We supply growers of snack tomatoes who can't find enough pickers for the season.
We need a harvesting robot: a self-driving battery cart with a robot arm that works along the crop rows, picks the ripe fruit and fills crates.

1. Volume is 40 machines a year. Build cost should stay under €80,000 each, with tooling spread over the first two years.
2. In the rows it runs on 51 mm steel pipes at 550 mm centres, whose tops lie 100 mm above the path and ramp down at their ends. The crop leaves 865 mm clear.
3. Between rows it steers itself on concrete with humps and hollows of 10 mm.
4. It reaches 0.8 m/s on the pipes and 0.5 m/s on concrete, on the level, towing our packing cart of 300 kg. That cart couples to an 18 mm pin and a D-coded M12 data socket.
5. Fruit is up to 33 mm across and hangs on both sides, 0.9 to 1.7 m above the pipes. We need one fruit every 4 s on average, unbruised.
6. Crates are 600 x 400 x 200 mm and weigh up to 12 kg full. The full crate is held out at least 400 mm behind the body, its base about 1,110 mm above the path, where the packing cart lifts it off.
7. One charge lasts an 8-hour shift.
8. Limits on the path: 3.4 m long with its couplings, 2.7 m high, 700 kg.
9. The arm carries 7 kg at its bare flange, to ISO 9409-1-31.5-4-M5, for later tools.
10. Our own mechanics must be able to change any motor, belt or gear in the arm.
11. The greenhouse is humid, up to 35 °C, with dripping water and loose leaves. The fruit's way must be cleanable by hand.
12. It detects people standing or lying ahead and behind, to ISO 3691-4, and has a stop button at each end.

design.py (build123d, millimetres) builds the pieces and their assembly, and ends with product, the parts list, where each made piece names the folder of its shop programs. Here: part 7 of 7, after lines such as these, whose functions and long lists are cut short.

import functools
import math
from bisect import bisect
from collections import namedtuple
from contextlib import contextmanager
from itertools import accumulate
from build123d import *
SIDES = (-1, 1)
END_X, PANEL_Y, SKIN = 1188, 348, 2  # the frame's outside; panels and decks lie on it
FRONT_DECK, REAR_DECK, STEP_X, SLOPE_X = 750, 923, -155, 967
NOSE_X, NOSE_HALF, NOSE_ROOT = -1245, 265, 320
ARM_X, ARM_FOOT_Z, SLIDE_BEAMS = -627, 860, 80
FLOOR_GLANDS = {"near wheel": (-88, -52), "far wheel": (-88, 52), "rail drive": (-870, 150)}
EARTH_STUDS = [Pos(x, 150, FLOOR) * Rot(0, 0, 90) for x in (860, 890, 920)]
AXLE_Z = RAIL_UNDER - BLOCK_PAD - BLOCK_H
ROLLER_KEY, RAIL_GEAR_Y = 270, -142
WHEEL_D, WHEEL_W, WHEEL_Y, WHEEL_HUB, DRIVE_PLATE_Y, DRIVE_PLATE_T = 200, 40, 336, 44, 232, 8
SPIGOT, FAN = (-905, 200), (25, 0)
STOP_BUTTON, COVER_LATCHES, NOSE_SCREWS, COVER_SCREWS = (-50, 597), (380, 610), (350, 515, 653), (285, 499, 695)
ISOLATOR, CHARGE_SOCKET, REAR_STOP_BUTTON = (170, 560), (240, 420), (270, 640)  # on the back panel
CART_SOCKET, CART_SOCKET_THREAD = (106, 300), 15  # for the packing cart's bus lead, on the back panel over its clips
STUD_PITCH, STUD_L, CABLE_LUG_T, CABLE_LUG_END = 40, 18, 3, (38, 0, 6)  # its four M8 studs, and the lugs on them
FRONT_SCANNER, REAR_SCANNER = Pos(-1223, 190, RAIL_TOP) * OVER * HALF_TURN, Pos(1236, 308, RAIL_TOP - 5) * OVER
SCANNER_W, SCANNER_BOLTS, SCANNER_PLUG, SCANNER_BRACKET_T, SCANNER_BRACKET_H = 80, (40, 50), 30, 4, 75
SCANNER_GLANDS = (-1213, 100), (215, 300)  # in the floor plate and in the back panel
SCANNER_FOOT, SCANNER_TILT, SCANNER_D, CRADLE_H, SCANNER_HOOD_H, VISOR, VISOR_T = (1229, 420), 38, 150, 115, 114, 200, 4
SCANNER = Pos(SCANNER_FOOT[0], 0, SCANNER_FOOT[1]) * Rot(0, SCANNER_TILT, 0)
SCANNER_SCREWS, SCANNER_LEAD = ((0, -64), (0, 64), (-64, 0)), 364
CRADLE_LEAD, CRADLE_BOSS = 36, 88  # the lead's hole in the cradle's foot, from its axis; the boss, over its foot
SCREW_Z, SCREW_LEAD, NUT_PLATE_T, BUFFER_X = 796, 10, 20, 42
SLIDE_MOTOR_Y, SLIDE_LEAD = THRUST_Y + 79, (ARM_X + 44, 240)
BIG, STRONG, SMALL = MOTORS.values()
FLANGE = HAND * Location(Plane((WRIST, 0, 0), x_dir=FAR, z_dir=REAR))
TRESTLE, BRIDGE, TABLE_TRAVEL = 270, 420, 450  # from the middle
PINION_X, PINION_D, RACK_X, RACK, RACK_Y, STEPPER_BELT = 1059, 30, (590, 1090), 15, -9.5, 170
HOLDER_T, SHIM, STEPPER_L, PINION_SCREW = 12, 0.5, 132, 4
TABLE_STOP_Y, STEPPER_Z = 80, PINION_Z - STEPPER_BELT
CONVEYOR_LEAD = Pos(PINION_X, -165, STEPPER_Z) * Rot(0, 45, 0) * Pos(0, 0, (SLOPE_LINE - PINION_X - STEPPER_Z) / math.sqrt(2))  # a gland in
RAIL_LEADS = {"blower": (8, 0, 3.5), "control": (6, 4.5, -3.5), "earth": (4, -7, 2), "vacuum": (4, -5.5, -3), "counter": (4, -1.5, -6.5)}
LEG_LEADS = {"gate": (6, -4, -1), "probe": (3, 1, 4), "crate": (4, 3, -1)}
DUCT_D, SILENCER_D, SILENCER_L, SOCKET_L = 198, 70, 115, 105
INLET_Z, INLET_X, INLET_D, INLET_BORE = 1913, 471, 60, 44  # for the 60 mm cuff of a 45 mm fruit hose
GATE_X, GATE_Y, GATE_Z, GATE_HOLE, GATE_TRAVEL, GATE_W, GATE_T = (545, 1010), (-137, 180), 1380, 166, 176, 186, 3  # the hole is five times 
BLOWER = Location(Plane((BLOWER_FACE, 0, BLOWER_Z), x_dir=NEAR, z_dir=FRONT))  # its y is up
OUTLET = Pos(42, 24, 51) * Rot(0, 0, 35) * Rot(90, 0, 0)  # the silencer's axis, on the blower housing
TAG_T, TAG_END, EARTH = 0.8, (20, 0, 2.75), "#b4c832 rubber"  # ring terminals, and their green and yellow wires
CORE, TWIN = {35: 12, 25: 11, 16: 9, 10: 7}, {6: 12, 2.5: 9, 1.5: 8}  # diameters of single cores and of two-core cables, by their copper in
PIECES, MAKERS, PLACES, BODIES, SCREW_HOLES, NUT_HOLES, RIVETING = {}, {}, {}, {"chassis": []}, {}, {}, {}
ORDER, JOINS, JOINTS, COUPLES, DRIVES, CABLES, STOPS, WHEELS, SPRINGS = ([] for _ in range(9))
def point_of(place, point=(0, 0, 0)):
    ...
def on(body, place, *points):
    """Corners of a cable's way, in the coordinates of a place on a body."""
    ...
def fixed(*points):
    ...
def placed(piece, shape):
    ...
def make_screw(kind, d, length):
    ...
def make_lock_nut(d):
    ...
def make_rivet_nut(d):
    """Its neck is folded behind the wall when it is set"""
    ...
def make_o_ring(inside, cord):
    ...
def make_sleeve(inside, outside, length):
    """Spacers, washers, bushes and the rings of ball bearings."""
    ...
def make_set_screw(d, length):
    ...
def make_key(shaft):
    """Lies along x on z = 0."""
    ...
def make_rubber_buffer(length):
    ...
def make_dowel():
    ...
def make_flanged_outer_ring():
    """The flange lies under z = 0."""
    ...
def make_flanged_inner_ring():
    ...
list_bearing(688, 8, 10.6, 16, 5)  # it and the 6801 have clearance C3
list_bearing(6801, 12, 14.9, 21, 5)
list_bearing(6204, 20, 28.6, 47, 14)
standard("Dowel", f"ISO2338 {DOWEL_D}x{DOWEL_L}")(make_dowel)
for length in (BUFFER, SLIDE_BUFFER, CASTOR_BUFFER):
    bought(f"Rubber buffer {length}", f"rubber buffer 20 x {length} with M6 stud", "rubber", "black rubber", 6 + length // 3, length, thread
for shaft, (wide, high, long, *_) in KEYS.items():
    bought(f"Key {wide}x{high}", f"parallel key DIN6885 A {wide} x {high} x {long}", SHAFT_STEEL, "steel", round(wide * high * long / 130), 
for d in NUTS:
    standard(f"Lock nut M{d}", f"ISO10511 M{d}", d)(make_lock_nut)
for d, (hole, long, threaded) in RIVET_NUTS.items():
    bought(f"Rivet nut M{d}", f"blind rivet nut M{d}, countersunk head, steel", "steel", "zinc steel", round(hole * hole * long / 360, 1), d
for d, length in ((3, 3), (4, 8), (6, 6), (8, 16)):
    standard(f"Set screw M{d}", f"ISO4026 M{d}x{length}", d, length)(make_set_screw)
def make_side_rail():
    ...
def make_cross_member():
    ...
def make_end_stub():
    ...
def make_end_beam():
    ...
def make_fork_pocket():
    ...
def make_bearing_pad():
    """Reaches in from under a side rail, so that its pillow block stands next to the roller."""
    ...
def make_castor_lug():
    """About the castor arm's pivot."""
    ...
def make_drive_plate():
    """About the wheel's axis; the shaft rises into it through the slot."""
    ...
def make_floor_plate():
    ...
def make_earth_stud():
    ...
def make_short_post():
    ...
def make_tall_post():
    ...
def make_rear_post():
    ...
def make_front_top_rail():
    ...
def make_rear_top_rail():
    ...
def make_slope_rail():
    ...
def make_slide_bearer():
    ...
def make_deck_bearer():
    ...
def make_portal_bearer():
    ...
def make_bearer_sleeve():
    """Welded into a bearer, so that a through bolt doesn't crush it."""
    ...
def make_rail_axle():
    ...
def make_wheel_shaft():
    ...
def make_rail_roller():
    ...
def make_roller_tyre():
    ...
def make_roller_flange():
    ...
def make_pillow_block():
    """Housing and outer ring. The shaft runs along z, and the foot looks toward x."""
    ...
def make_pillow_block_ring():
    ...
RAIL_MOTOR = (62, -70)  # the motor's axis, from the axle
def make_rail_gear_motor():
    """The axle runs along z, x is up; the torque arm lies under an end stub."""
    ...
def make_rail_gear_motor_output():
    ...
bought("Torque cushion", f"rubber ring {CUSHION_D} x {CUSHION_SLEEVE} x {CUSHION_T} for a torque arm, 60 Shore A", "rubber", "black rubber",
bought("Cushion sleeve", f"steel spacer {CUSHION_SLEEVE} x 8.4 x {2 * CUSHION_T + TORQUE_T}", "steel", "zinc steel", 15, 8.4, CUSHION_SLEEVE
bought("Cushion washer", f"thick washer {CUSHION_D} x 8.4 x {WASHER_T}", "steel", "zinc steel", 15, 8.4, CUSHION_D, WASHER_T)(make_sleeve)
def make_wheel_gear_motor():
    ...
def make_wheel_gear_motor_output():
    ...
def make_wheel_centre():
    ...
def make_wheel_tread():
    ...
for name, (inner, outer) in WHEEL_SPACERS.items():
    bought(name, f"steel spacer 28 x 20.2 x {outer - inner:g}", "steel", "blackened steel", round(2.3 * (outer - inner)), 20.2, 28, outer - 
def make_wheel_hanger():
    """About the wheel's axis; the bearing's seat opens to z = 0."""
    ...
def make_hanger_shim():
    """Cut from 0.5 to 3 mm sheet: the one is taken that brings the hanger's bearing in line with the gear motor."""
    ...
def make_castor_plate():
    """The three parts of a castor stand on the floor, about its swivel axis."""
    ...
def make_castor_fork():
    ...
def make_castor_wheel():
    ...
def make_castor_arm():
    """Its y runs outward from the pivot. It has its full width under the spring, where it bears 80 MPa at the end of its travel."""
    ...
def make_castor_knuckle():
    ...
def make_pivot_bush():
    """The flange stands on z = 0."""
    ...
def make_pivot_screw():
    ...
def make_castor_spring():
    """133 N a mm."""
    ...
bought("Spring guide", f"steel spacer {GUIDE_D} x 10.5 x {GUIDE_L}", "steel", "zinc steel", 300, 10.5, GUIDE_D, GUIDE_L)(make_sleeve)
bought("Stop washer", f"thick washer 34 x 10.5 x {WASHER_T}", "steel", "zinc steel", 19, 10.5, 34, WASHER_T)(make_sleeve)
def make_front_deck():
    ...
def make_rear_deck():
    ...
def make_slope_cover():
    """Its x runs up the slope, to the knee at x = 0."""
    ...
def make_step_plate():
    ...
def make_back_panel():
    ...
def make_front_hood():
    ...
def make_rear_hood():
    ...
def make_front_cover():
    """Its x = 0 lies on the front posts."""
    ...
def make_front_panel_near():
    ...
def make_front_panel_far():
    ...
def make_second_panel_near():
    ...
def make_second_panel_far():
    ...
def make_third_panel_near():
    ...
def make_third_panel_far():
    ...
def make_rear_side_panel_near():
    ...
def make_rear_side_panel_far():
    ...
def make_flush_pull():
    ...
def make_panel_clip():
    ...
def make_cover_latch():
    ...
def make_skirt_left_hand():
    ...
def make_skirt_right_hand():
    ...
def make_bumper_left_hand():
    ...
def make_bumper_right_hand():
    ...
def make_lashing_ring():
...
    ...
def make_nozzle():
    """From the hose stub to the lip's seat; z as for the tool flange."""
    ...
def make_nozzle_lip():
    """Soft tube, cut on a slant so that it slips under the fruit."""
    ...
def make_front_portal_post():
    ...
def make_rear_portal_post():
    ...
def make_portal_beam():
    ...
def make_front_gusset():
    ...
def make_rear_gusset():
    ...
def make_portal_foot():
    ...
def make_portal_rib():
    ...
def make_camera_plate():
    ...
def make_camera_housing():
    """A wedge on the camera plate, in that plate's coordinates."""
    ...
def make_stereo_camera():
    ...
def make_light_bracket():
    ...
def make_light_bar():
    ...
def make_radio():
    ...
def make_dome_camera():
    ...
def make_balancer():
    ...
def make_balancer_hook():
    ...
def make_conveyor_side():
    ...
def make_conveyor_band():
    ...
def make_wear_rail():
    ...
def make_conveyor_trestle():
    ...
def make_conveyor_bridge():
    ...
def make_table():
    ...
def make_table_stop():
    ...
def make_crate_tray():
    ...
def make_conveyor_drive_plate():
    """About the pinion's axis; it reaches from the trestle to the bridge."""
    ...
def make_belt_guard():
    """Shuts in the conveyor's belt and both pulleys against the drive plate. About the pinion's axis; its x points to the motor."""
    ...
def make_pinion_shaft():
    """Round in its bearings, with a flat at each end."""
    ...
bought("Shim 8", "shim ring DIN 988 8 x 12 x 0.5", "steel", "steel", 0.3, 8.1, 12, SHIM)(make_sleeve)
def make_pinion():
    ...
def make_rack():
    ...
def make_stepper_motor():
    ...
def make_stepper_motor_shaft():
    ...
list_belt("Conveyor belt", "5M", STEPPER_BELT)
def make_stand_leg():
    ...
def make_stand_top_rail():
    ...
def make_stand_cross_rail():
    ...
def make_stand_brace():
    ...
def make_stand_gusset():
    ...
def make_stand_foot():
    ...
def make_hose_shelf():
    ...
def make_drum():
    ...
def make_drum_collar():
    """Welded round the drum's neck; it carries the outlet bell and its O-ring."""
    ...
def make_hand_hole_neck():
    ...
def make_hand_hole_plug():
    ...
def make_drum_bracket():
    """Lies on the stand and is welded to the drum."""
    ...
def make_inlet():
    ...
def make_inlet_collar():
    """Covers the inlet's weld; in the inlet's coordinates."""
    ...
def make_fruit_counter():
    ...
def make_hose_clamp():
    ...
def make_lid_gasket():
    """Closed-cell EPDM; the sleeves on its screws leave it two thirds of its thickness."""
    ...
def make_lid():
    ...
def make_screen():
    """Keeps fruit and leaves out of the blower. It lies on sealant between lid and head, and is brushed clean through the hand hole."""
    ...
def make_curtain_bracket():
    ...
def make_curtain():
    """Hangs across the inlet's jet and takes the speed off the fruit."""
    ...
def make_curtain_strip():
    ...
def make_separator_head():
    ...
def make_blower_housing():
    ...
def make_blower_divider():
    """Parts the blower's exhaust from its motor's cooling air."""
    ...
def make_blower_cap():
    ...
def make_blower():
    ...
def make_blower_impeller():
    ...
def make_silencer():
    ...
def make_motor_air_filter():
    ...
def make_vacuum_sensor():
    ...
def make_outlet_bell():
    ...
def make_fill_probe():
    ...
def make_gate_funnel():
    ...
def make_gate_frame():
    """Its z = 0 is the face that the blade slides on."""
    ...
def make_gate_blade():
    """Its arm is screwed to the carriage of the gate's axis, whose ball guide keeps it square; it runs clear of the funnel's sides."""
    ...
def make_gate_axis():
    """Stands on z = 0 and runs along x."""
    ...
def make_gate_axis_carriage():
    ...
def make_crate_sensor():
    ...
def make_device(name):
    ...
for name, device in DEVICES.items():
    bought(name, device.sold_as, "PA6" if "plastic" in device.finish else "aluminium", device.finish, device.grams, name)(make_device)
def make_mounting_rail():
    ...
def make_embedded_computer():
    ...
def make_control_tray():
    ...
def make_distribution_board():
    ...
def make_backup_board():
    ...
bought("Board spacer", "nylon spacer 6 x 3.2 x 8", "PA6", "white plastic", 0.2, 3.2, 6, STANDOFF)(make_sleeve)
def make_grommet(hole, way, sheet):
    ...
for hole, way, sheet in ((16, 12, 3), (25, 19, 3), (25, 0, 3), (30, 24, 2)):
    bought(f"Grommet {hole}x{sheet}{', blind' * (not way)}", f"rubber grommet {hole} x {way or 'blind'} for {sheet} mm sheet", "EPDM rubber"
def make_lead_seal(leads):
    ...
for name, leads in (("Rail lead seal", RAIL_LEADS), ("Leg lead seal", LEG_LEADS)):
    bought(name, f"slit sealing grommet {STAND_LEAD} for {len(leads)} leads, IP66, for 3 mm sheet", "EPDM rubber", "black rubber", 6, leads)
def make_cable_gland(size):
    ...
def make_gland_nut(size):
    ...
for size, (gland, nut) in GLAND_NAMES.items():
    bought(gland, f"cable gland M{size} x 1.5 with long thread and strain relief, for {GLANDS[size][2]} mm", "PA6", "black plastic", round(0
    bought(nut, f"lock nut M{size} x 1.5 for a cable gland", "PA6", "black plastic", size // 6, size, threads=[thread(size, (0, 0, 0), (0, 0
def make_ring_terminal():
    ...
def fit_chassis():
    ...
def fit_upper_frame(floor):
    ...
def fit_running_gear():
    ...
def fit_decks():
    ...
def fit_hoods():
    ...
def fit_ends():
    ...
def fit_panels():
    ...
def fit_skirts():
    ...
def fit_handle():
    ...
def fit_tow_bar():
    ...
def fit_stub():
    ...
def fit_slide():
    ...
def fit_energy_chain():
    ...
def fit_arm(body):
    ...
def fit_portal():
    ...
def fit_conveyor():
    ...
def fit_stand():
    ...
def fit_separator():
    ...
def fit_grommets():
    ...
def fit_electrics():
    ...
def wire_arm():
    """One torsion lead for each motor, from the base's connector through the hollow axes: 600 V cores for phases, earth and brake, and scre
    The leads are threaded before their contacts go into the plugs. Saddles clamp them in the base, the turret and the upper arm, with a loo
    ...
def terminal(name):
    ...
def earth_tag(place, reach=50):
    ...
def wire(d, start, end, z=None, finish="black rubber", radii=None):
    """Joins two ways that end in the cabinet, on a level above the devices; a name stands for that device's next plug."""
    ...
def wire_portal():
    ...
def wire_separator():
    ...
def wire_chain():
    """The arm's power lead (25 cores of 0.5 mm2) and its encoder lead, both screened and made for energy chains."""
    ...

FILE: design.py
def wire_cart():
    plc, fuses = "Embedded computer-1", "Fuse block-1"
    heavy, main, drive_fuses = functools.partial(wire, finish="orange rubber"), "Main fuse-1", "Drive fuse block-1"
    for lug, device, lay in zip(ISOLATOR_LUGS, (fuses, fuses, main, main), (wire, heavy) * 2):  # minus below, plus above
        end, _, middle = CABLE_LUG_END
        lay(CORE[35], on("chassis", lug, CABLE_LUG_END, (end + 50, 0, middle), (end + 50, 0, middle + 110)), device, lug.position.Z)
    for lay, side in zip((heavy, wire), SIDES):  # plus and minus
        for source, load in (("Battery-1", main), ("Battery-2", main), (fuses, "Inverter-1")):
            lay(CORE[25], source, load)
        lay(CORE[10], fixed(*[(END_X - x, CHARGE_SOCKET[0] + side * 5, CHARGE_SOCKET[1]) for x in (33, 110 + side * 10)]), fuses)
    for source, load in ((fuses, "Contactor-1"), ("Contactor-1", "Contactor-2"), ("Contactor-2", drive_fuses)):
        heavy(CORE[16], source, load)
    wire(CORE[16], fuses, drive_fuses)
    for section, source, load in ((6, drive_fuses, "Servo drive-1"), (6, drive_fuses, "Servo drive-2"), (1.5, drive_fuses, "Stepper drive-1"), (2.5, fuses, "Converter-1")):
        heavy(TWIN[section], source, load)
    for place, device in zip(EARTH_STUDS[1:], ("Arm controller-1", "Inverter-1")):
        wire(4, earth_tag(place * Pos(0, 0, 1.5)), device, finish=EARTH)
    for d, source, load in ((10, "Inverter-1", "Arm controller-1"), (TWIN[2.5], "Converter-1", "Vision computer-1"), (TWIN[2.5], "Converter-1", terminal("supply")), *((5, terminal(name), plc) for name in ("computer", "sensors", "scanners", "control"))):
        wire(d, source, load)
    for load in ("Contactor-1", "Contactor-2", "Servo drive-1", "Servo drive-2", "Stepper drive-1", "Arm controller-1", "Vision computer-1", "Inverter-1"):
        wire(5, plc, load, finish="green rubber")
    wire(6, fixed((NOSE_X + 48, *STOP_BUTTON), (NOSE_X + 130, *STOP_BUTTON)), plc, STOP_BUTTON[1], "yellow rubber")
    wire(6, fixed((END_X - 46, *REAR_STOP_BUTTON), (END_X - 130, *REAR_STOP_BUTTON)), plc, REAR_STOP_BUTTON[1], "yellow rubber")
    front, rear = (on("chassis", place, (0, side * SCANNER_W / 2, SCANNER_PLUG)) for place, side in zip((FRONT_SCANNER, REAR_SCANNER), SIDES))
    wire(6, front + fixed((*SCANNER_GLANDS[0], front[0][1].Z)), plc, finish="yellow rubber")
    (x, _, low), (y, z) = rear[0][1], SCANNER_GLANDS[1]
    wire(6, rear + fixed((x, y, low), (x, y, z), (END_X - 105, y, z)), plc, finish="yellow rubber")
    fall = (point_of(SCANNER, (CRADLE_LEAD, 0, 0))[2] - SCANNER_LEAD) / math.cos(math.radians(SCANNER_TILT))
    wire(8, on("chassis", SCANNER, (CRADLE_LEAD, 0, 35), (CRADLE_LEAD, 0, -fall)) + fixed((END_X - 80, 0, SCANNER_LEAD)), plc)
    wire(4, fixed((FAN[0] + 60, 0, REAR_DECK - 20), (FAN[0] + 90, 0, REAR_DECK - 20)), terminal("fan"))
    for name, (x, y) in FLOOR_GLANDS.items():
        z = AXLE_Z + RAIL_MOTOR[0] if name == "rail drive" else WHEEL_D / 2 + 90
        wire(10, fixed(*([(x, RAIL_GEAR_Y + 212, z)] if name == "rail drive" else [(0, y, WHEEL_D / 2 + 42), (0, y, z)]), (x, y, z)), "Servo drive-2" if name == "rail drive" else "Servo drive-1")
    y, z = SLIDE_MOTOR_Y + BIG.length, SCREW_Z + 8
    wire(9, fixed((ARM_X + 25, y, z), (ARM_X + 58, y, z), (*SLIDE_LEAD, z), (*SLIDE_LEAD, SCREW_Z - 28)), "Servo drive-2")
    x, y, z = CONVEYOR_LEAD.position
    wire(10, fixed((PINION_X, -STEPPER_L, STEPPER_Z), (PINION_X, y, STEPPER_Z), (x - 25, y, z - 25)), "Stepper drive-1")
    wire_chain()
    wire_portal()
    wire_separator()
    wire(6, fixed((END_X + SKIN - CART_SOCKET_THREAD, *CART_SOCKET), (END_X - 105, *CART_SOCKET)), plc, 530, "green rubber")


fit_upper_frame(fit_chassis())
fit_running_gear()
fit_decks()
fit_grommets()
fit_slide()
fit_energy_chain()
fit_hoods()
fit_portal()
fit_conveyor()
fit_stand()
fit_separator()
fit_arm("carriage")
fit_electrics()
fit_ends()
fit_handle()
fit_stub()
fit_tow_bar()
fit_skirts()
fit_panels()
wire_arm()
wire_cart()


if __name__ == "__main__":
    assembly = Compound(children=[
        *placed("Cross member", make_cross_member()),  # Cross member
        *placed("Side rail", make_side_rail()),  # Side rail
        *placed("End stub", make_end_stub()),  # End stub
        *placed("End beam", make_end_beam()),  # End beam
        *placed("Fork pocket", make_fork_pocket()),  # Fork pocket
        *placed("Bearing pad", make_bearing_pad()),  # Bearing pad
        *placed("Castor lug", make_castor_lug()),  # Castor lug
        *placed("Drive plate", make_drive_plate()),  # Drive plate
        *placed("Floor plate", make_floor_plate()),  # Floor plate
        *placed("Earth stud", make_earth_stud()),  # Earth stud
        *placed("Short post", make_short_post()),  # Short post
        *placed("Front top rail", make_front_top_rail()),  # Front top rail
        *placed("Tall post", make_tall_post()),  # Tall post
        *placed("Rear top rail", make_rear_top_rail()),  # Rear top rail
        *placed("Rear post", make_rear_post()),  # Rear post
        *placed("Slope rail", make_slope_rail()),  # Slope rail
        *placed("Portal bearer", make_portal_bearer()),  # Portal bearer
        *placed("Bearer sleeve", make_bearer_sleeve()),  # Bearer sleeve
        *placed("Slide bearer", make_slide_bearer()),  # Slide bearer
        *placed("Deck bearer", make_deck_bearer()),  # Deck bearer
        *placed("Torque cushion", make_sleeve(12, 30, 12)),  # Torque cushion
        *placed("Rail axle", make_rail_axle()),  # Rail axle
        *placed("Key 8x7", make_key(25)),  # Key 8x7
        *placed("Rail gear motor", make_rail_gear_motor()),  # Rail gear motor
        *placed("Rail gear motor output", make_rail_gear_motor_output()),  # Rail gear motor output
        *placed("Rail roller", make_rail_roller()),  # Rail roller
        *placed("Roller tyre", make_roller_tyre()),  # Roller tyre
        *placed("Roller flange", make_roller_flange()),  # Roller flange
        *placed("Stainless cap screw M8x20", make_screw("Cap screw", 8, 20)),  # Stainless cap screw M8x20
        *placed("Set screw M8", make_set_screw(8, 16)),  # Set screw M8
        *placed("Pillow block", make_pillow_block()),  # Pillow block

        *placed("Pillow block ring", make_pillow_block_ring()),  # Pillow block ring
        *placed("Set screw M6", make_set_screw(6, 6)),  # Set screw M6
        *placed("Stainless cap screw M10x30", make_screw("Cap screw", 10, 30)),  # Stainless cap screw M10x30
        *placed("Cushion sleeve", make_sleeve(8.4, 12, 34)),  # Cushion sleeve
        *placed("Cushion washer", make_sleeve(8.4, 30, 3)),  # Cushion washer
        *placed("Rivet nut M8", make_rivet_nut(8)),  # Rivet nut M8
        *placed("Stainless cap screw M8x60", make_screw("Cap screw", 8, 60)),  # Stainless cap screw M8x60
        *placed("Hanger shim", make_hanger_shim()),  # Hanger shim
        *placed("Wheel shaft", make_wheel_shaft()),  # Wheel shaft
        *placed("Key 6x6", make_key(20)),  # Key 6x6
        *placed("Wheel centre", make_wheel_centre()),  # Wheel centre
        *placed("Wheel tread", make_wheel_tread()),  # Wheel tread
        *placed("Wheel spacer", make_sleeve(20.2, 28, 73.5)),  # Wheel spacer
        *placed("Wheel washer", make_sleeve(20.2, 28, 2)),  # Wheel washer
        *placed("Wheel hanger", make_wheel_hanger()),  # Wheel hanger
        *placed("Bearing 6204 outer ring", make_sleeve(28.8, 47, 14)),  # Bearing 6204 outer ring
        *placed("Bearing 6204 inner ring", make_sleeve(20, 28.6, 14)),  # Bearing 6204 inner ring
        *placed("Stainless cap screw M8x35", make_screw("Cap screw", 8, 35)),  # Stainless cap screw M8x35
        *placed("Wheel gear motor", make_wheel_gear_motor()),  # Wheel gear motor
        *placed("Wheel gear motor output", make_wheel_gear_motor_output()),  # Wheel gear motor output
        *placed("Cap screw M6x20", make_screw("Cap screw", 6, 20)),  # Cap screw M6x20
        *placed("Castor spring", make_castor_spring()),  # Castor spring
        *placed("Castor arm", make_castor_arm()),  # Castor arm
        *placed("Castor knuckle", make_castor_knuckle()),  # Castor knuckle
        *placed("Pivot bush", make_pivot_bush()),  # Pivot bush
        *placed("Rubber buffer 6", make_rubber_buffer(6)),  # Rubber buffer 6
        *placed("Castor plate", make_castor_plate()),  # Castor plate
        *placed("Castor fork", make_castor_fork()),  # Castor fork
        *placed("Castor wheel", make_castor_wheel()),  # Castor wheel
        *placed("Button screw M8x12", make_screw("Button screw", 8, 12)),  # Button screw M8x12
        *placed("Pivot screw", make_pivot_screw()),  # Pivot screw
        *placed("Lock nut M10", make_lock_nut(10)),  # Lock nut M10
        *placed("Spring guide", make_sleeve(10.5, 22, 130)),  # Spring guide
        *placed("Stop washer", make_sleeve(10.5, 34, 3)),  # Stop washer
        *placed("Cap screw M10x160", make_screw("Cap screw", 10, 160)),  # Cap screw M10x160
        *placed("Slope cover", make_slope_cover()),  # Slope cover
        *placed("Rivet nut M5", make_rivet_nut(5)),  # Rivet nut M5
        *placed("Button screw M5x16", make_screw("Button screw", 5, 16)),  # Button screw M5x16
        *placed("Front deck", make_front_deck()),  # Front deck
        *placed("Rear deck", make_rear_deck()),  # Rear deck
        *placed("Step plate", make_step_plate()),  # Step plate
        *placed("Air outlet", make_air_outlet()),  # Air outlet
        *placed("Button screw M4x14", make_screw("Button screw", 4, 14)),  # Button screw M4x14
        *placed("Lock nut M4", make_lock_nut(4)),  # Lock nut M4
        *placed("Fan filter", make_fan_filter()),  # Fan filter
        *placed("Cabinet fan", make_cabinet_fan()),  # Cabinet fan
        *placed("Cap screw M4x50", make_screw("Cap screw", 4, 50)),  # Cap screw M4x50
        *placed("Grommet 30x2", make_grommet(30, 24, 2)),  # Grommet 30x2
        *placed("Grommet 25x3", make_grommet(25, 19, 3)),  # Grommet 25x3
        *placed("Cable gland", make_cable_gland(20)),  # Cable gland
        *placed("Gland nut", make_gland_nut(20)),  # Gland nut
        *placed("Cable gland M25", make_cable_gland(25)),  # Cable gland M25
        *placed("Gland nut M25", make_gland_nut(25)),  # Gland nut M25
        *placed("Thrust plate", make_thrust_plate()),  # Thrust plate
        *placed("Thrust bearing", make_thrust_bearing()),  # Thrust bearing
        *placed("Thrust bearing sleeve", make_thrust_bearing_sleeve()),  # Thrust bearing sleeve
        *placed("Cap screw M4x12", make_screw("Cap screw", 4, 12)),  # Cap screw M4x12
        *placed("Rubber buffer 30", make_rubber_buffer(30)),  # Rubber buffer 30
        *placed("Ball screw", make_ball_screw()),  # Ball screw
        *placed("Ball nut", make_ball_nut()),  # Ball nut
        *placed("Nut plate", make_nut_plate()),  # Nut plate
        *placed("Cap screw M5x20", make_screw("Cap screw", 5, 20)),  # Cap screw M5x20
        *placed("Shaft coupling", make_shaft_coupling()),  # Shaft coupling
        *placed("Slide motor plate", make_slide_motor_plate()),  # Slide motor plate
        *placed("Slide servo", make_slide_servo()),  # Slide servo
        *placed("Slide servo rotor", make_motor_rotor("Servo 400 W")),  # Slide servo rotor
        *placed("Cap screw M5x16", make_screw("Cap screw", 5, 16)),  # Cap screw M5x16
        *placed("Slide beam", make_slide_beam()),  # Slide beam
        *placed("Cap screw M5x45", make_screw("Cap screw", 5, 45)),  # Cap screw M5x45
        *placed("Guide rail", make_guide_rail()),  # Guide rail
        *placed("Guide block", make_guide_block()),  # Guide block
        *placed("Slide end plate, near", make_slide_end_plate_near()),  # Slide end plate, near
        *placed("Bearing F608 outer ring", make_flanged_outer_ring()),  # Bearing F608 outer ring
        *placed("Bearing F608 inner ring", make_flanged_inner_ring()),  # Bearing F608 inner ring
        *placed("Slide end plate, far", make_slide_end_plate_far()),  # Slide end plate, far
        *placed("Stainless button screw M6x25", make_screw("Button screw", 6, 25)),  # Stainless button screw M6x25
        *placed("Saddle", make_saddle()),  # Saddle
        *placed("Countersunk screw M5x12", make_screw("Countersunk screw", 5, 12)),  # Countersunk screw M5x12
        *placed("Countersunk screw M5x16", make_screw("Countersunk screw", 5, 16)),  # Countersunk screw M5x16
        *placed("Slide cover", make_slide_cover()),  # Slide cover
        *placed("Stainless button screw M4x10", make_screw("Button screw", 4, 10)),  # Stainless button screw M4x10
        *placed("Carriage riser", make_carriage_riser()),  # Carriage riser
        *placed("Carriage", make_carriage()),  # Carriage
        *placed("Cap screw M6x30", make_screw("Cap screw", 6, 30)),  # Cap screw M6x30
        *placed("Dowel", make_dowel()),  # Dowel
        *placed("Chain trough", make_chain_trough()),  # Chain trough
        *placed("Energy chain", make_energy_chain()),  # Energy chain
        *placed("Energy chain upper run", make_energy_chain_upper_run()),  # Energy chain upper run
        *placed("Chain bracket", make_chain_bracket()),  # Chain bracket
        *placed("Stainless button screw M5x16", make_screw("Button screw", 5, 16)),  # Stainless button screw M5x16
        *placed("Cap screw M4x45", make_screw("Cap screw", 4, 45)),  # Cap screw M4x45
        *placed("Front hood", make_front_hood()),  # Front hood
        *placed("Rivet nut M4", make_rivet_nut(4)),  # Rivet nut M4
        *placed("Button screw M4x16", make_screw("Button screw", 4, 16)),  # Button screw M4x16
        *placed("Rear hood", make_rear_hood()),  # Rear hood
        *placed("Portal beam", make_portal_beam()),  # Portal beam
        *placed("Front portal post", make_front_portal_post()),  # Front portal post
        *placed("Portal foot", make_portal_foot()),  # Portal foot
        *placed("Front gusset", make_front_gusset()),  # Front gusset
        *placed("Portal rib", make_portal_rib()),  # Portal rib
        *placed("Rear portal post", make_rear_portal_post()),  # Rear portal post
        *placed("Rear gusset", make_rear_gusset()),  # Rear gusset
        *placed("Grommet 16x3", make_grommet(16, 12, 3)),  # Grommet 16x3
        *placed("Lock nut M8", make_lock_nut(8)),  # Lock nut M8
        *placed("Camera housing", make_camera_housing()),  # Camera housing
        *placed("Stereo camera", make_stereo_camera()),  # Stereo camera
        *placed("Cap screw M3x8", make_screw("Cap screw", 3, 8)),  # Cap screw M3x8
        *placed("Camera plate", make_camera_plate()),  # Camera plate
        *placed("Tapping screw 4.2x16", make_screw("Tapping screw", 4.2, 16)),  # Tapping screw 4.2x16
        *placed("Light bracket", make_light_bracket()),  # Light bracket
        *placed("Light bar", make_light_bar()),  # Light bar
        *placed("Radio", make_radio()),  # Radio
        *placed("Dome camera", make_dome_camera()),  # Dome camera
        *placed("Cap screw M5x75", make_screw("Cap screw", 5, 75)),  # Cap screw M5x75
        *placed("Rivet nut M6", make_rivet_nut(6)),  # Rivet nut M6
        *placed("Balancer", make_balancer()),  # Balancer
        *placed("Balancer hook", make_balancer_hook()),  # Balancer hook
        *placed("Conveyor drive plate", make_conveyor_drive_plate()),  # Conveyor drive plate
        *placed("Pinion shaft", make_pinion_shaft()),  # Pinion shaft
        *placed("Shim 8", make_sleeve(8.1, 12, 0.5)),  # Shim 8
        *placed("Pinion", make_pinion()),  # Pinion
        *placed("Set screw M4", make_set_screw(4, 8)),  # Set screw M4
        *placed("Plain pulley 5M bore 8", make_pulley("5M", 8, False)),  # Plain pulley 5M bore 8
        *placed("Stepper motor", make_stepper_motor()),  # Stepper motor
        *placed("Stepper motor shaft", make_stepper_motor_shaft()),  # Stepper motor shaft
        *placed("Stainless button screw M4x25", make_screw("Button screw", 4, 25)),  # Stainless button screw M4x25
        *placed("Pulley 5M bore 8", make_pulley("5M", 8, True)),  # Pulley 5M bore 8
        *placed("Conveyor belt", make_timing_belt("5M", 170)),  # Conveyor belt
        *placed("Belt guard", make_belt_guard()),  # Belt guard
        *placed("Conveyor trestle", make_conveyor_trestle()),  # Conveyor trestle
        *placed("Rubber buffer 40", make_rubber_buffer(40)),  # Rubber buffer 40
        *placed("Lock nut M6", make_lock_nut(6)),  # Lock nut M6
        *placed("Conveyor bridge", make_conveyor_bridge()),  # Conveyor bridge
        *placed("Cap screw M5x12", make_screw("Cap screw", 5, 12)),  # Cap screw M5x12
        *placed("Conveyor side", make_conveyor_side()),  # Conveyor side
        *placed("Stainless button screw M5x10", make_screw("Button screw", 5, 10)),  # Stainless button screw M5x10
        *placed("Lock nut M5", make_lock_nut(5)),  # Lock nut M5
        *placed("Conveyor band", make_conveyor_band()),  # Conveyor band
        *placed("Wear rail", make_wear_rail()),  # Wear rail
        *placed("Stainless button screw M8x25", make_screw("Button screw", 8, 25)),  # Stainless button screw M8x25
        *placed("Table", make_table()),  # Table
        *placed("Crate tray", make_crate_tray()),  # Crate tray
        *placed("Rack", make_rack()),  # Rack
        *placed("Table stop", make_table_stop()),  # Table stop
        *placed("Stand cross rail", make_stand_cross_rail()),  # Stand cross rail
        *placed("Stand top rail", make_stand_top_rail()),  # Stand top rail
        *placed("Stand leg", make_stand_leg()),  # Stand leg
        *placed("Stand foot", make_stand_foot()),  # Stand foot
        *placed("Stand gusset", make_stand_gusset()),  # Stand gusset
        *placed("Stand brace", make_stand_brace()),  # Stand brace
        *placed("Grommet 25x3, blind", make_grommet(25, 0, 3)),  # Grommet 25x3, blind
        *placed("Rail lead seal", make_lead_seal(RAIL_LEADS)),  # Rail lead seal
        *placed("Leg lead seal", make_lead_seal(LEG_LEADS)),  # Leg lead seal
        *placed("Hose shelf", make_hose_shelf()),  # Hose shelf
        *placed("Stainless button screw M6x20", make_screw("Button screw", 6, 20)),  # Stainless button screw M6x20
        *placed("Drum", make_drum()),  # Drum
        *placed("Hand hole neck", make_hand_hole_neck()),  # Hand hole neck
        *placed("Drum bracket", make_drum_bracket()),  # Drum bracket
        *placed("Inlet", make_inlet()),  # Inlet
        *placed("Drum collar", make_drum_collar()),  # Drum collar
        *placed("Hand hole plug", make_hand_hole_plug()),  # Hand hole plug
        *placed("O-ring 98x4", make_o_ring(98, 4)),  # O-ring 98x4
        *placed("Inlet collar", make_inlet_collar()),  # Inlet collar
        *placed("Fruit counter", make_fruit_counter()),  # Fruit counter
        *placed("Hose clamp", make_hose_clamp()),  # Hose clamp
        *placed("Lid gasket", make_lid_gasket()),  # Lid gasket
        *placed("Limiter 5x4", make_sleeve(5.3, 7, 4)),  # Limiter 5x4
        *placed("Lid", make_lid()),  # Lid
        *placed("Screen", make_screen()),  # Screen
        *placed("Curtain bracket", make_curtain_bracket()),  # Curtain bracket
        *placed("Curtain", make_curtain()),  # Curtain
        *placed("Curtain strip", make_curtain_strip()),  # Curtain strip
        *placed("Stainless button screw M4x16", make_screw("Button screw", 4, 16)),  # Stainless button screw M4x16
        *placed("Separator head", make_separator_head()),  # Separator head
        *placed("Cap screw M5x25", make_screw("Cap screw", 5, 25)),  # Cap screw M5x25
        *placed("Vacuum sensor", make_vacuum_sensor()),  # Vacuum sensor
        *placed("Blower housing", make_blower_housing()),  # Blower housing
        *placed("O-ring 191x3", make_o_ring(191, 3)),  # O-ring 191x3
        *placed("O-ring 117x3", make_o_ring(117, 3)),  # O-ring 117x3
        *placed("Limiter 5x12", make_sleeve(5.3, 7, 12)),  # Limiter 5x12
        *placed("Limiter 5x6", make_sleeve(5.3, 7, 6)),  # Limiter 5x6
        *placed("Blower", make_blower()),  # Blower
        *placed("Blower impeller", make_blower_impeller()),  # Blower impeller
        *placed("Silencer", make_silencer()),  # Silencer
        *placed("Blower divider", make_blower_divider()),  # Blower divider
        *placed("Blower cap", make_blower_cap()),  # Blower cap
        *placed("Tapping screw 4.2x13", make_screw("Tapping screw", 4.2, 13)),  # Tapping screw 4.2x13
        *placed("Motor air filter", make_motor_air_filter()),  # Motor air filter
        *placed("Ring terminal", make_ring_terminal()),  # Ring terminal
        *placed("Gate frame", make_gate_frame()),  # Gate frame
        *placed("Gate axis", make_gate_axis()),  # Gate axis
        *placed("Gate axis carriage", make_gate_axis_carriage()),  # Gate axis carriage
        *placed("Gate blade", make_gate_blade()),  # Gate blade
        *placed("Gate funnel", make_gate_funnel()),  # Gate funnel
        *placed("Crate sensor", make_crate_sensor()),  # Crate sensor
        *placed("O-ring 232x2", make_o_ring(232, 2)),  # O-ring 232x2
        *placed("Outlet bell", make_outlet_bell()),  # Outlet bell
        *placed("Tapping screw 4.2x19", make_screw("Tapping screw", 4.2, 19)),  # Tapping screw 4.2x19
        *placed("Fill probe", make_fill_probe()),  # Fill probe
        *placed("Arm base", make_arm_base()),  # Arm base
        *placed("J1 reducer housing", make_reducer_housing("J1")),  # J1 reducer housing
        *placed("J1 reducer output", make_reducer_output("J1")),  # J1 reducer output
        *placed("J1 reducer wave generator", make_reducer_input("J1")),  # J1 reducer wave generator
        *placed("Plain pulley 5M bore 28", make_pulley("5M", 28, False)),  # Plain pulley 5M bore 28
        *placed("Set screw M3", make_set_screw(3, 3)),  # Set screw M3
        *placed("Spacer 5x30", make_sleeve(5.3, 10, 30)),  # Spacer 5x30
        *placed("J1 motor plate", make_j1_motor_plate()),  # J1 motor plate
        *placed("Servo 400 W stator", make_motor_stator("Servo 400 W")),  # Servo 400 W stator
        *placed("Servo 400 W rotor", make_motor_rotor("Servo 400 W")),  # Servo 400 W rotor
        *placed("Servo 400 W brake", make_motor_brake("Servo 400 W")),  # Servo 400 W brake
        *placed("Servo 400 W encoder", make_motor_encoder("Servo 400 W")),  # Servo 400 W encoder
        *placed("Pulley 5M bore 14", make_pulley("5M", 14, True)),  # Pulley 5M bore 14
        *placed("Harness bracket", make_harness_bracket()),  # Harness bracket
        *placed("Cable saddle 16", make_cable_saddle(16)),  # Cable saddle 16
        *placed("J1 belt", make_timing_belt("5M", 52.5)),  # J1 belt
        *placed("Connector plate", make_connector_plate()),  # Connector plate
        *placed("Arm connector", make_arm_connector()),  # Arm connector
        *placed("Cap screw M4x16", make_screw("Cap screw", 4, 16)),  # Cap screw M4x16
        *placed("Door gasket", make_door_gasket()),  # Door gasket
        *placed("Battery door", make_battery_door()),  # Battery door
        *placed("Board spacer", make_sleeve(3.2, 6, 8)),  # Board spacer
        *placed("Backup board", make_backup_board()),  # Backup board
        *placed("Button screw M3x14", make_screw("Button screw", 3, 14)),  # Button screw M3x14
        *placed("Base collar", make_base_collar()),  # Base collar
        *placed("Base apron", make_base_apron()),  # Base apron
        *placed("Turret", make_turret()),  # Turret
        *placed("Cap screw M6x25", make_screw("Cap screw", 6, 25)),  # Cap screw M6x25
        *placed("O-ring 72x2", make_o_ring(72, 2)),  # O-ring 72x2
        *placed("Harness cover", make_harness_cover()),  # Harness cover
        *placed("Harness grommet", make_harness_grommet()),  # Harness grommet
        *placed("Upper arm", make_upper_arm()),  # Upper arm
        *placed("J2 reducer housing", make_reducer_housing("J2")),  # J2 reducer housing
        *placed("J2 reducer output", make_reducer_output("J2")),  # J2 reducer output
        *placed("J2 reducer wave generator", make_reducer_input("J2")),  # J2 reducer wave generator
        *placed("Servo 600 W stator", make_motor_stator("Servo 600 W")),  # Servo 600 W stator
        *placed("Servo 600 W rotor", make_motor_rotor("Servo 600 W")),  # Servo 600 W rotor
        *placed("Servo 600 W brake", make_motor_brake("Servo 600 W")),  # Servo 600 W brake
        *placed("Servo 600 W encoder", make_motor_encoder("Servo 600 W")),  # Servo 600 W encoder
        *placed("Cap screw M4x14", make_screw("Cap screw", 4, 14)),  # Cap screw M4x14
        *placed("Sealing cap", make_sealing_cap()),  # Sealing cap
        *placed("Support bearing outer ring", make_sleeve(44.2, 52, 7)),  # Support bearing outer ring
        *placed("Support bearing inner ring", make_sleeve(40, 44, 7)),  # Support bearing inner ring
        *placed("Pilot bush", make_pilot_bush()),  # Pilot bush
        *placed("Trunnion", make_trunnion()),  # Trunnion
        *placed("Turret cover, cable side", make_turret_cover_cable_side()),  # Turret cover, cable side
        *placed("Turret cover, drive side", make_turret_cover_drive_side()),  # Turret cover, drive side
        *placed("Elbow housing", make_elbow_housing()),  # Elbow housing
        *placed("J3 reducer housing", make_reducer_housing("J3")),  # J3 reducer housing
        *placed("J3 reducer output", make_reducer_output("J3")),  # J3 reducer output
        *placed("J3 reducer wave generator", make_reducer_input("J3")),  # J3 reducer wave generator
        *placed("Elbow plate", make_elbow_plate()),  # Elbow plate
        *placed("J4 reducer housing", make_reducer_housing("J4")),  # J4 reducer housing
        *placed("J4 reducer output", make_reducer_output("J4")),  # J4 reducer output
        *placed("J4 reducer wave generator", make_reducer_input("J4")),  # J4 reducer wave generator
        *placed("Plain pulley 3M bore 20", make_pulley("3M", 20, False)),  # Plain pulley 3M bore 20
        *placed("Spacer 4x36", make_sleeve(4.3, 8, 36)),  # Spacer 4x36
        *placed("J4 motor plate", make_j4_motor_plate()),  # J4 motor plate
        *placed("Servo 100 W stator", make_motor_stator("Servo 100 W")),  # Servo 100 W stator
        *placed("Servo 100 W rotor", make_motor_rotor("Servo 100 W")),  # Servo 100 W rotor
        *placed("Servo 100 W brake", make_motor_brake("Servo 100 W")),  # Servo 100 W brake
        *placed("Servo 100 W encoder", make_motor_encoder("Servo 100 W")),  # Servo 100 W encoder
        *placed("Pulley 3M bore 8", make_pulley("3M", 8, True)),  # Pulley 3M bore 8
        *placed("J4 belt", make_timing_belt("3M", 48)),  # J4 belt
        *placed("Forearm", make_forearm()),  # Forearm
        *placed("Forearm nose", make_forearm_nose()),  # Forearm nose
        *placed("Tapping screw 2.9x16", make_screw("Tapping screw", 2.9, 16)),  # Tapping screw 2.9x16
        *placed("Forearm vent plug", make_vent_plug()),  # Forearm vent plug
        *placed("Wrist housing", make_wrist_housing()),  # Wrist housing
        *placed("J6 reducer housing", make_reducer_housing("J6")),  # J6 reducer housing
        *placed("J6 reducer output", make_reducer_output("J6")),  # J6 reducer output
        *placed("J6 reducer wave generator", make_reducer_input("J6")),  # J6 reducer wave generator
        *placed("Cap screw M3x10", make_screw("Cap screw", 3, 10)),  # Cap screw M3x10
        *placed("Cap screw M3x20", make_screw("Cap screw", 3, 20)),  # Cap screw M3x20
        *placed("J5 reducer housing", make_reducer_housing("J5")),  # J5 reducer housing
        *placed("J5 reducer output", make_reducer_output("J5")),  # J5 reducer output
        *placed("J5 reducer wave generator", make_reducer_input("J5")),  # J5 reducer wave generator
        *placed("Wrist bearing outer ring", make_sleeve(24.2, 32, 7)),  # Wrist bearing outer ring
        *placed("Wrist bearing inner ring", make_sleeve(20, 23.8, 7)),  # Wrist bearing inner ring
        *placed("Wrist pilot bush", make_wrist_pilot_bush()),  # Wrist pilot bush
        *placed("Bearing 688 outer ring", make_sleeve(10.8, 16, 5)),  # Bearing 688 outer ring
        *placed("Bearing 688 inner ring", make_sleeve(8, 10.6, 5)),  # Bearing 688 inner ring
        *placed("Countersunk screw M4x14", make_screw("Countersunk screw", 4, 14)),  # Countersunk screw M4x14
        *placed("Wrist trunnion", make_wrist_trunnion()),  # Wrist trunnion
        *placed("Button screw M3x6", make_screw("Button screw", 3, 6)),  # Button screw M3x6
        *placed("J5 input shaft", make_j5_input_shaft()),  # J5 input shaft
        *placed("Plain pulley 3M bore 8", make_pulley("3M", 8, False)),  # Plain pulley 3M bore 8
        *placed("Button screw M3x30", make_screw("Button screw", 3, 30)),  # Button screw M3x30
        *placed("J5 motor plate", make_j5_motor_plate()),  # J5 motor plate
        *placed("Button screw M3x10", make_screw("Button screw", 3, 10)),  # Button screw M3x10
        *placed("J5 belt", make_timing_belt("3M", 135)),  # J5 belt
        *placed("Lead plug", make_lead_plug()),  # Lead plug
        *placed("Forearm cover", make_forearm_cover()),  # Forearm cover
        *placed("Elbow pilot bush", make_elbow_pilot_bush()),  # Elbow pilot bush
        *placed("Bearing 6801 outer ring", make_sleeve(15.1, 21, 5)),  # Bearing 6801 outer ring
        *placed("Bearing 6801 inner ring", make_sleeve(12, 14.9, 5)),  # Bearing 6801 inner ring
        *placed("Cap screw M5x22", make_screw("Cap screw", 5, 22)),  # Cap screw M5x22
        *placed("J3 input shaft", make_j3_input_shaft()),  # J3 input shaft
        *placed("Plain pulley 5M bore 12", make_pulley("5M", 12, False)),  # Plain pulley 5M bore 12
        *placed("Cap screw M5x60", make_screw("Cap screw", 5, 60)),  # Cap screw M5x60
        *placed("J3 motor plate", make_j3_motor_plate()),  # J3 motor plate
        *placed("J3 belt", make_timing_belt("5M", 170)),  # J3 belt
        *placed("Cable saddle 11", make_cable_saddle(11)),  # Cable saddle 11
        *placed("Upper arm cover", make_upper_arm_cover()),  # Upper arm cover
        *placed("Tool adapter", make_tool_adapter()),  # Tool adapter
        *placed("Nozzle holder", make_nozzle_holder()),  # Nozzle holder
        *placed("Limiter 5x11", make_sleeve(5.3, 7, 11)),  # Limiter 5x11
        *placed("Nozzle", make_nozzle()),  # Nozzle
        *placed("Nozzle lip", make_nozzle_lip()),  # Nozzle lip
        *placed("Control tray", make_control_tray()),  # Control tray
        *placed("Mounting rail", make_mounting_rail()),  # Mounting rail
        *placed("Servo drive", make_device("Servo drive")),  # Servo drive
        *placed("Stepper drive", make_device("Stepper drive")),  # Stepper drive
        *placed("Contactor", make_device("Contactor")),  # Contactor
        *placed("Fuse block", make_device("Fuse block")),  # Fuse block
        *placed("Drive fuse block", make_device("Drive fuse block")),  # Drive fuse block
        *placed("Distribution board", make_distribution_board()),  # Distribution board
        *placed("Embedded computer", make_embedded_computer()),  # Embedded computer
        *placed("Vision computer", make_device("Vision computer")),  # Vision computer
        *placed("Arm controller", make_device("Arm controller")),  # Arm controller
        *placed("Battery", make_device("Battery")),  # Battery
        *placed("Inverter", make_device("Inverter")),  # Inverter
        *placed("Converter", make_device("Converter")),  # Converter
        *placed("Main fuse", make_device("Main fuse")),  # Main fuse
        *placed("Safety scanner", make_safety_scanner()),  # Safety scanner
        *placed("Scanner bracket", make_scanner_bracket()),  # Scanner bracket
        *placed("Front cover", make_front_cover()),  # Front cover
        *placed("Stop button", make_stop_button()),  # Stop button
        *placed("Panel nut", make_panel_nut()),  # Panel nut
        *placed("Cover latch", make_cover_latch()),  # Cover latch
        *placed("Back panel", make_back_panel()),  # Back panel
        *placed("Isolator", make_isolator()),  # Isolator
        *placed("Cable lug", make_cable_lug()),  # Cable lug
        *placed("Charge socket", make_charge_socket()),  # Charge socket
        *placed("Cart socket", make_cart_socket()),  # Cart socket
        *placed("Scanner cradle", make_scanner_cradle()),  # Scanner cradle
        *placed("Scanner visor", make_scanner_visor()),  # Scanner visor
        *placed("Scanner hood", make_scanner_hood()),  # Scanner hood
        *placed("Handle", make_handle()),  # Handle
        *placed("Handle bracket, near", make_handle_bracket_near()),  # Handle bracket, near
        *placed("Handle bracket, far", make_handle_bracket_far()),  # Handle bracket, far
        *placed("Stub bracket", make_stub_bracket()),  # Stub bracket
        *placed("Coupling stub", make_coupling_stub()),  # Coupling stub
        *placed("Tow frame", make_tow_frame()),  # Tow frame
        *placed("Tow axle", make_tow_axle()),  # Tow axle
        *placed("Tow stop", make_tow_stop()),  # Tow stop
        *placed("Hitch pin", make_hitch_pin()),  # Hitch pin
        *placed("Tow flap", make_tow_flap()),  # Tow flap
        *placed("Bow handle", make_bow_handle()),  # Bow handle
        *placed("Feeler fork", make_feeler_fork()),  # Feeler fork
        *placed("Feeler wheel", make_feeler_wheel()),  # Feeler wheel
        *placed("Tow bracket, near", make_tow_bracket_near()),  # Tow bracket, near
        *placed("Tow tie", make_tow_tie()),  # Tow tie
        *placed("Tow bracket, far", make_tow_bracket_far()),  # Tow bracket, far
        *placed("Rivet nut M10", make_rivet_nut(10)),  # Rivet nut M10
        *placed("Skirt, left hand", make_skirt_left_hand()),  # Skirt, left hand
        *placed("Bumper, left hand", make_bumper_left_hand()),  # Bumper, left hand
        *placed("Lashing ring", make_lashing_ring()),  # Lashing ring
        *placed("Skirt, right hand", make_skirt_right_hand()),  # Skirt, right hand
        *placed("Bumper, right hand", make_bumper_right_hand()),  # Bumper, right hand
        *placed("Front panel, near", make_front_panel_near()),  # Front panel, near
        *placed("Flush pull", make_flush_pull()),  # Flush pull
        *placed("Second panel, near", make_second_panel_near()),  # Second panel, near
        *placed("Third panel, near", make_third_panel_near()),  # Third panel, near
        *placed("Rear side panel, near", make_rear_side_panel_near()),  # Rear side panel, near
        *placed("Panel clip", make_panel_clip()),  # Panel clip
        *placed("Front panel, far", make_front_panel_far()),  # Front panel, far
        *placed("Second panel, far", make_second_panel_far()),  # Second panel, far
        *placed("Third panel, far", make_third_panel_far()),  # Third panel, far
        *placed("Rear side panel, far", make_rear_side_panel_far()),  # Rear side panel, far
    ])

    product = {
        "name": "Greenhouse tomato harvesting robot with six-axis suction arm",
        "yearly": 40,

        "pieces": {name: PIECES[name] for name in PLACES},
        "bodies": BODIES,
        "joins": JOINS,
        "joints": JOINTS,
        "stops": STOPS,
        "couples": COUPLES,
        "springs": SPRINGS,
        "drives": DRIVES,
        # 48 V, 150 A: each battery (own fuse 100 A, 25 mm2) to the main fuse (150 A, 35 mm2), and plus and minus through the isolator to the fuse block. From there, each on its fuse:
        #   the inverter (100 A, 25 mm2), the charge socket (50 A, 10 mm2), the converter (15 A, 2.5 mm2), and two contactors in series (80 A, 16 mm2) to the drive fuse block.
        #   That feeds servo drive 1 for both floor wheels (32 A, 6 mm2), servo drive 2 for the 48 V motors of rail drive and cross slide (32 A, 6 mm2), and the stepper drive for
        #   conveyor and gate (10 A, 1.5 mm2). Each motor's cable carries its phases, brake and encoder.
        # 230 V, 13 A: from the inverter to the arm controller, and to the blower's own driver. The controller feeds J1 to J6 by two cables through the energy chain to the
        #   base's connector (18 phases, 6 brake cores and earth in 25 x 0.5 mm2, for 4 A; encoders and the brakes' return), and by one sheathed lead each from there.
        #   The backup board keeps the encoders' count.
        #   Earth: the inverter, the arm controller and the separator's lid have a wire each to a stud of their own on the frame; blower and arm have an earth core.
        #   The embedded computer sets the blower's speed by its control lead: full while a fruit is drawn in, a third of the time; off while the gate is open.
        #   Mean draw: blower 430 W, arm 200 W, 24 V loads 260 W, cart 50 W and losses 110 W, so that 9.6 kWh last 8 hours with a tenth to spare.
        # 24 V, 20 A: from the converter (2.5 mm2) to the vision computer (eight stereo cameras, dome camera, radio) and to the distribution board, which
        #   fuses the embedded computer, the sensors, the fan and the scanners, and strobes the four lights. No drive hangs on this rail.
        # Vacuum sensor, fruit counter, fill probe and crate sensor go to the embedded computer's terminals.
        # Both stop buttons, the level scanner at each end and the tilted one over the tow bar go to its safety terminals on two channels; these drop both contactors (wheels, rail drive, slide, conveyor and gate),
        #   the inverter (blower) and the arm's torque. The bus runs on to the cart socket, and carries the safety states to and from the packing cart, which has its own supply.
        # The fruit hose, from the nozzle over the balancer's hook to the inlet, is fitted in the greenhouse
        "cables": CABLES,
        "order": ORDER,
        "rolls": {"along": [1, 0, 0], "wheels": WHEELS},
        "tools": [{"on": "J6 reducer output-1", "at": point_of(FLANGE), "payload_kg": 7}],  # the arm's rating at its bare flange; the picking tool and its hose take under 2 kg of it
        "carries": [{"on": ["Crate tray-1"], "newtons": 120}],
        "spec": {"size": [3050, 860, 2425], "grams": 560000, "volts": 48, "run_hours": 8,
                 "flows": [{"of": "air", "bar": 0.2, "in": [INLET_X + 5, 0, INLET_Z], "out": point_of(BLOWER * OUTLET, (0, 0, SOCKET_L + 10))}]},  # the pressure is below the outside air's
        "show": [{"move": {"roll": -400, "rail drive": -360}, "seconds": 1},
                 {"move": {"slide": -150, "J2": 12, "J3": -75, "J4": 20, "J5": 25, "J6": 90, "blower": 720}, "seconds": 1.2},
                 {"move": {"J1": 28, "J2": 30, "J3": -100, "J4": -25, "J5": 15, "J6": -45, "blower": 1440}, "seconds": 1},
                 {"move": {"J1": -28, "J2": 8, "J3": -45, "J4": 0, "J5": -25, "J6": 45, "blower": 2160}, "seconds": 1},
                 {"move": {"slide": 0, "J1": 0, "J2": 0, "J3": 0, "J5": 0, "J6": 0, "gate": GATE_TRAVEL}, "seconds": 1.2},
                 {"move": {"gate": 0, "conveyor": TABLE_TRAVEL}, "seconds": 1.2}],
    }
